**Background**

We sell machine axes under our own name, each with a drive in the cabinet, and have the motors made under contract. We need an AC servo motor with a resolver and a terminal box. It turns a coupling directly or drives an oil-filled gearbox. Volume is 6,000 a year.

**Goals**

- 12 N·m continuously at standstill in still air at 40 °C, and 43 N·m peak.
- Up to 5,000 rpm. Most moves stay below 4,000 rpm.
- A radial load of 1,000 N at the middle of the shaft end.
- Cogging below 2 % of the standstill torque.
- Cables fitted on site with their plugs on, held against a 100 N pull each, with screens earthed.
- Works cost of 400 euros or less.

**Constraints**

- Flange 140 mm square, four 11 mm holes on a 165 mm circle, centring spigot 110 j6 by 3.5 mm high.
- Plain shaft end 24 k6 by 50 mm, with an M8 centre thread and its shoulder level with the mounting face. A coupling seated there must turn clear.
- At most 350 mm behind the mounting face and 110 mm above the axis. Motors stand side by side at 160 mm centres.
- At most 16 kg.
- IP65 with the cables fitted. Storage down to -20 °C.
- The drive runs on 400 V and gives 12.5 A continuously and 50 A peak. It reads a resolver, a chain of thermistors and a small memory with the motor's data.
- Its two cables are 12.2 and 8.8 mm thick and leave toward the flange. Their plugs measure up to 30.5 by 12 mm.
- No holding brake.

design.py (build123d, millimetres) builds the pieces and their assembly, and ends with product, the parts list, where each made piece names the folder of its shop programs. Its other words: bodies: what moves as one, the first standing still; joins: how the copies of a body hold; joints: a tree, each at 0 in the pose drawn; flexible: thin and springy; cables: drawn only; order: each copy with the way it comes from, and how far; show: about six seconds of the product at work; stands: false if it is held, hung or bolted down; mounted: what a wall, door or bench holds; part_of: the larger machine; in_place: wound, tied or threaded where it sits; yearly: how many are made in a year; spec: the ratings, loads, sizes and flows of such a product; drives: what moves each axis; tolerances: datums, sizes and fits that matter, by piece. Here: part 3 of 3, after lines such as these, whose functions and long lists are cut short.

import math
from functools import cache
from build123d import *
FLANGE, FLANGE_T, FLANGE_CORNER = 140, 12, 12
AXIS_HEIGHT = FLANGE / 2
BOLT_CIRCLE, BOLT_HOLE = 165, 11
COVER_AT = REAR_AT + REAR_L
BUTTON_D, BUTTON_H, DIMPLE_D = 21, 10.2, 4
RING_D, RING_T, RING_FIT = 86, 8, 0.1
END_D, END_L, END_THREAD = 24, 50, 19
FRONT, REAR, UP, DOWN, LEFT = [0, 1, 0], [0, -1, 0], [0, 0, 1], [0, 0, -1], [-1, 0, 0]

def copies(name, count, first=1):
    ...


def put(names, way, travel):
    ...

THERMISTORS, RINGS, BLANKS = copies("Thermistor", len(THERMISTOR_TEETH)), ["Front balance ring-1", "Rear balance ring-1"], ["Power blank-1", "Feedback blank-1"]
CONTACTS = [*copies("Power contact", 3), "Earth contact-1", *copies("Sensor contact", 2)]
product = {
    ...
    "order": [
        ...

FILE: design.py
        {"group": "terminals", "steps": [{"put": ["Terminal carrier-1"]}, put(CONTACTS, DOWN, 20), put("Feedback socket-1", UP, 25)]},
        put("@terminals", UP, 25), put(copies("Carrier screw", 4), UP, 25), put("Feedback plug-1", UP, 10),
        {"group": "cover", "steps": [{"put": ["Rear cover-1"]}, put("Cover O-ring-1", FRONT, 15)]},
        put("@cover", REAR, 20), put(copies("Cover screw", 4), REAR, 20),
        # On site the cables, the thinner one first, go through the loose lid's throat, under the saddle and into their sockets; the seal's halves then close round them in place of the blanks.
        {"group": "lid", "steps": [{"put": ["Box lid-1"]}, put("Lid gasket-1", DOWN, 10), put("Cable saddle-1", DOWN, 20), put(copies("Saddle screw", 2), DOWN, 30)]},
        put("@lid", UP, 25), put(copies("Lid screw", 4), UP, 48),
        {"group": "seal", "steps": [{"put": ["Cable seal-1"]}, put(BLANKS, UP, 15), put("Cable seal-2", UP, 15)]},
        put("@seal", FRONT, 15), put("Outlet plate-1", FRONT, 15), put("Outlet slider-1", FRONT, 15),
        put("Outlet slider-2", FRONT, 15), put("Outlet plate-2", FRONT, 15), put(copies("Outlet washer", 2), FRONT, 10), put(copies("Outlet screw", 2), FRONT, 20),
        put("Nameplate pad-1", LEFT, 10), put("Nameplate-1", LEFT, 10),
    ],
    "show": [
        {"move": {"shaft": 90}, "seconds": 0.8}, {"move": {"shaft": 180}, "seconds": 0.8}, {"move": {"shaft": -180}, "seconds": 1.4},
        {"move": {"shaft": 1440}, "seconds": 3, "steady": True},
    ],
    # The aluminium rings outgrow the shaft; bored this close, they stay tight on the hot rotor.
    "tolerances": {ring: {"features": [{"at": [0, 0, RING_T / 2], "size": "H7"}]} for ring in ("Front balance ring", "Rear balance ring")},
    "stands": False,
    "mounted": ["Flange-1"],
    "part_of": "machine axis",
    "spec": {
        "grams": 15800, "size": [FLANGE, END_L + COVER_AT + BUTTON_H, 178], "volts": 400, "ip": 65,
        "mates": [["Flange-1", f"PCD {BOLT_CIRCLE}"], ["Shaft-1", "M8"]],
        "loads": [{"joint": "shaft", "newton_metres": 43}, {"on": "Shaft-1", "newtons": 1000, "way": DOWN, "at": [0, END_L / 2, AXIS_HEIGHT]}],
    },
}
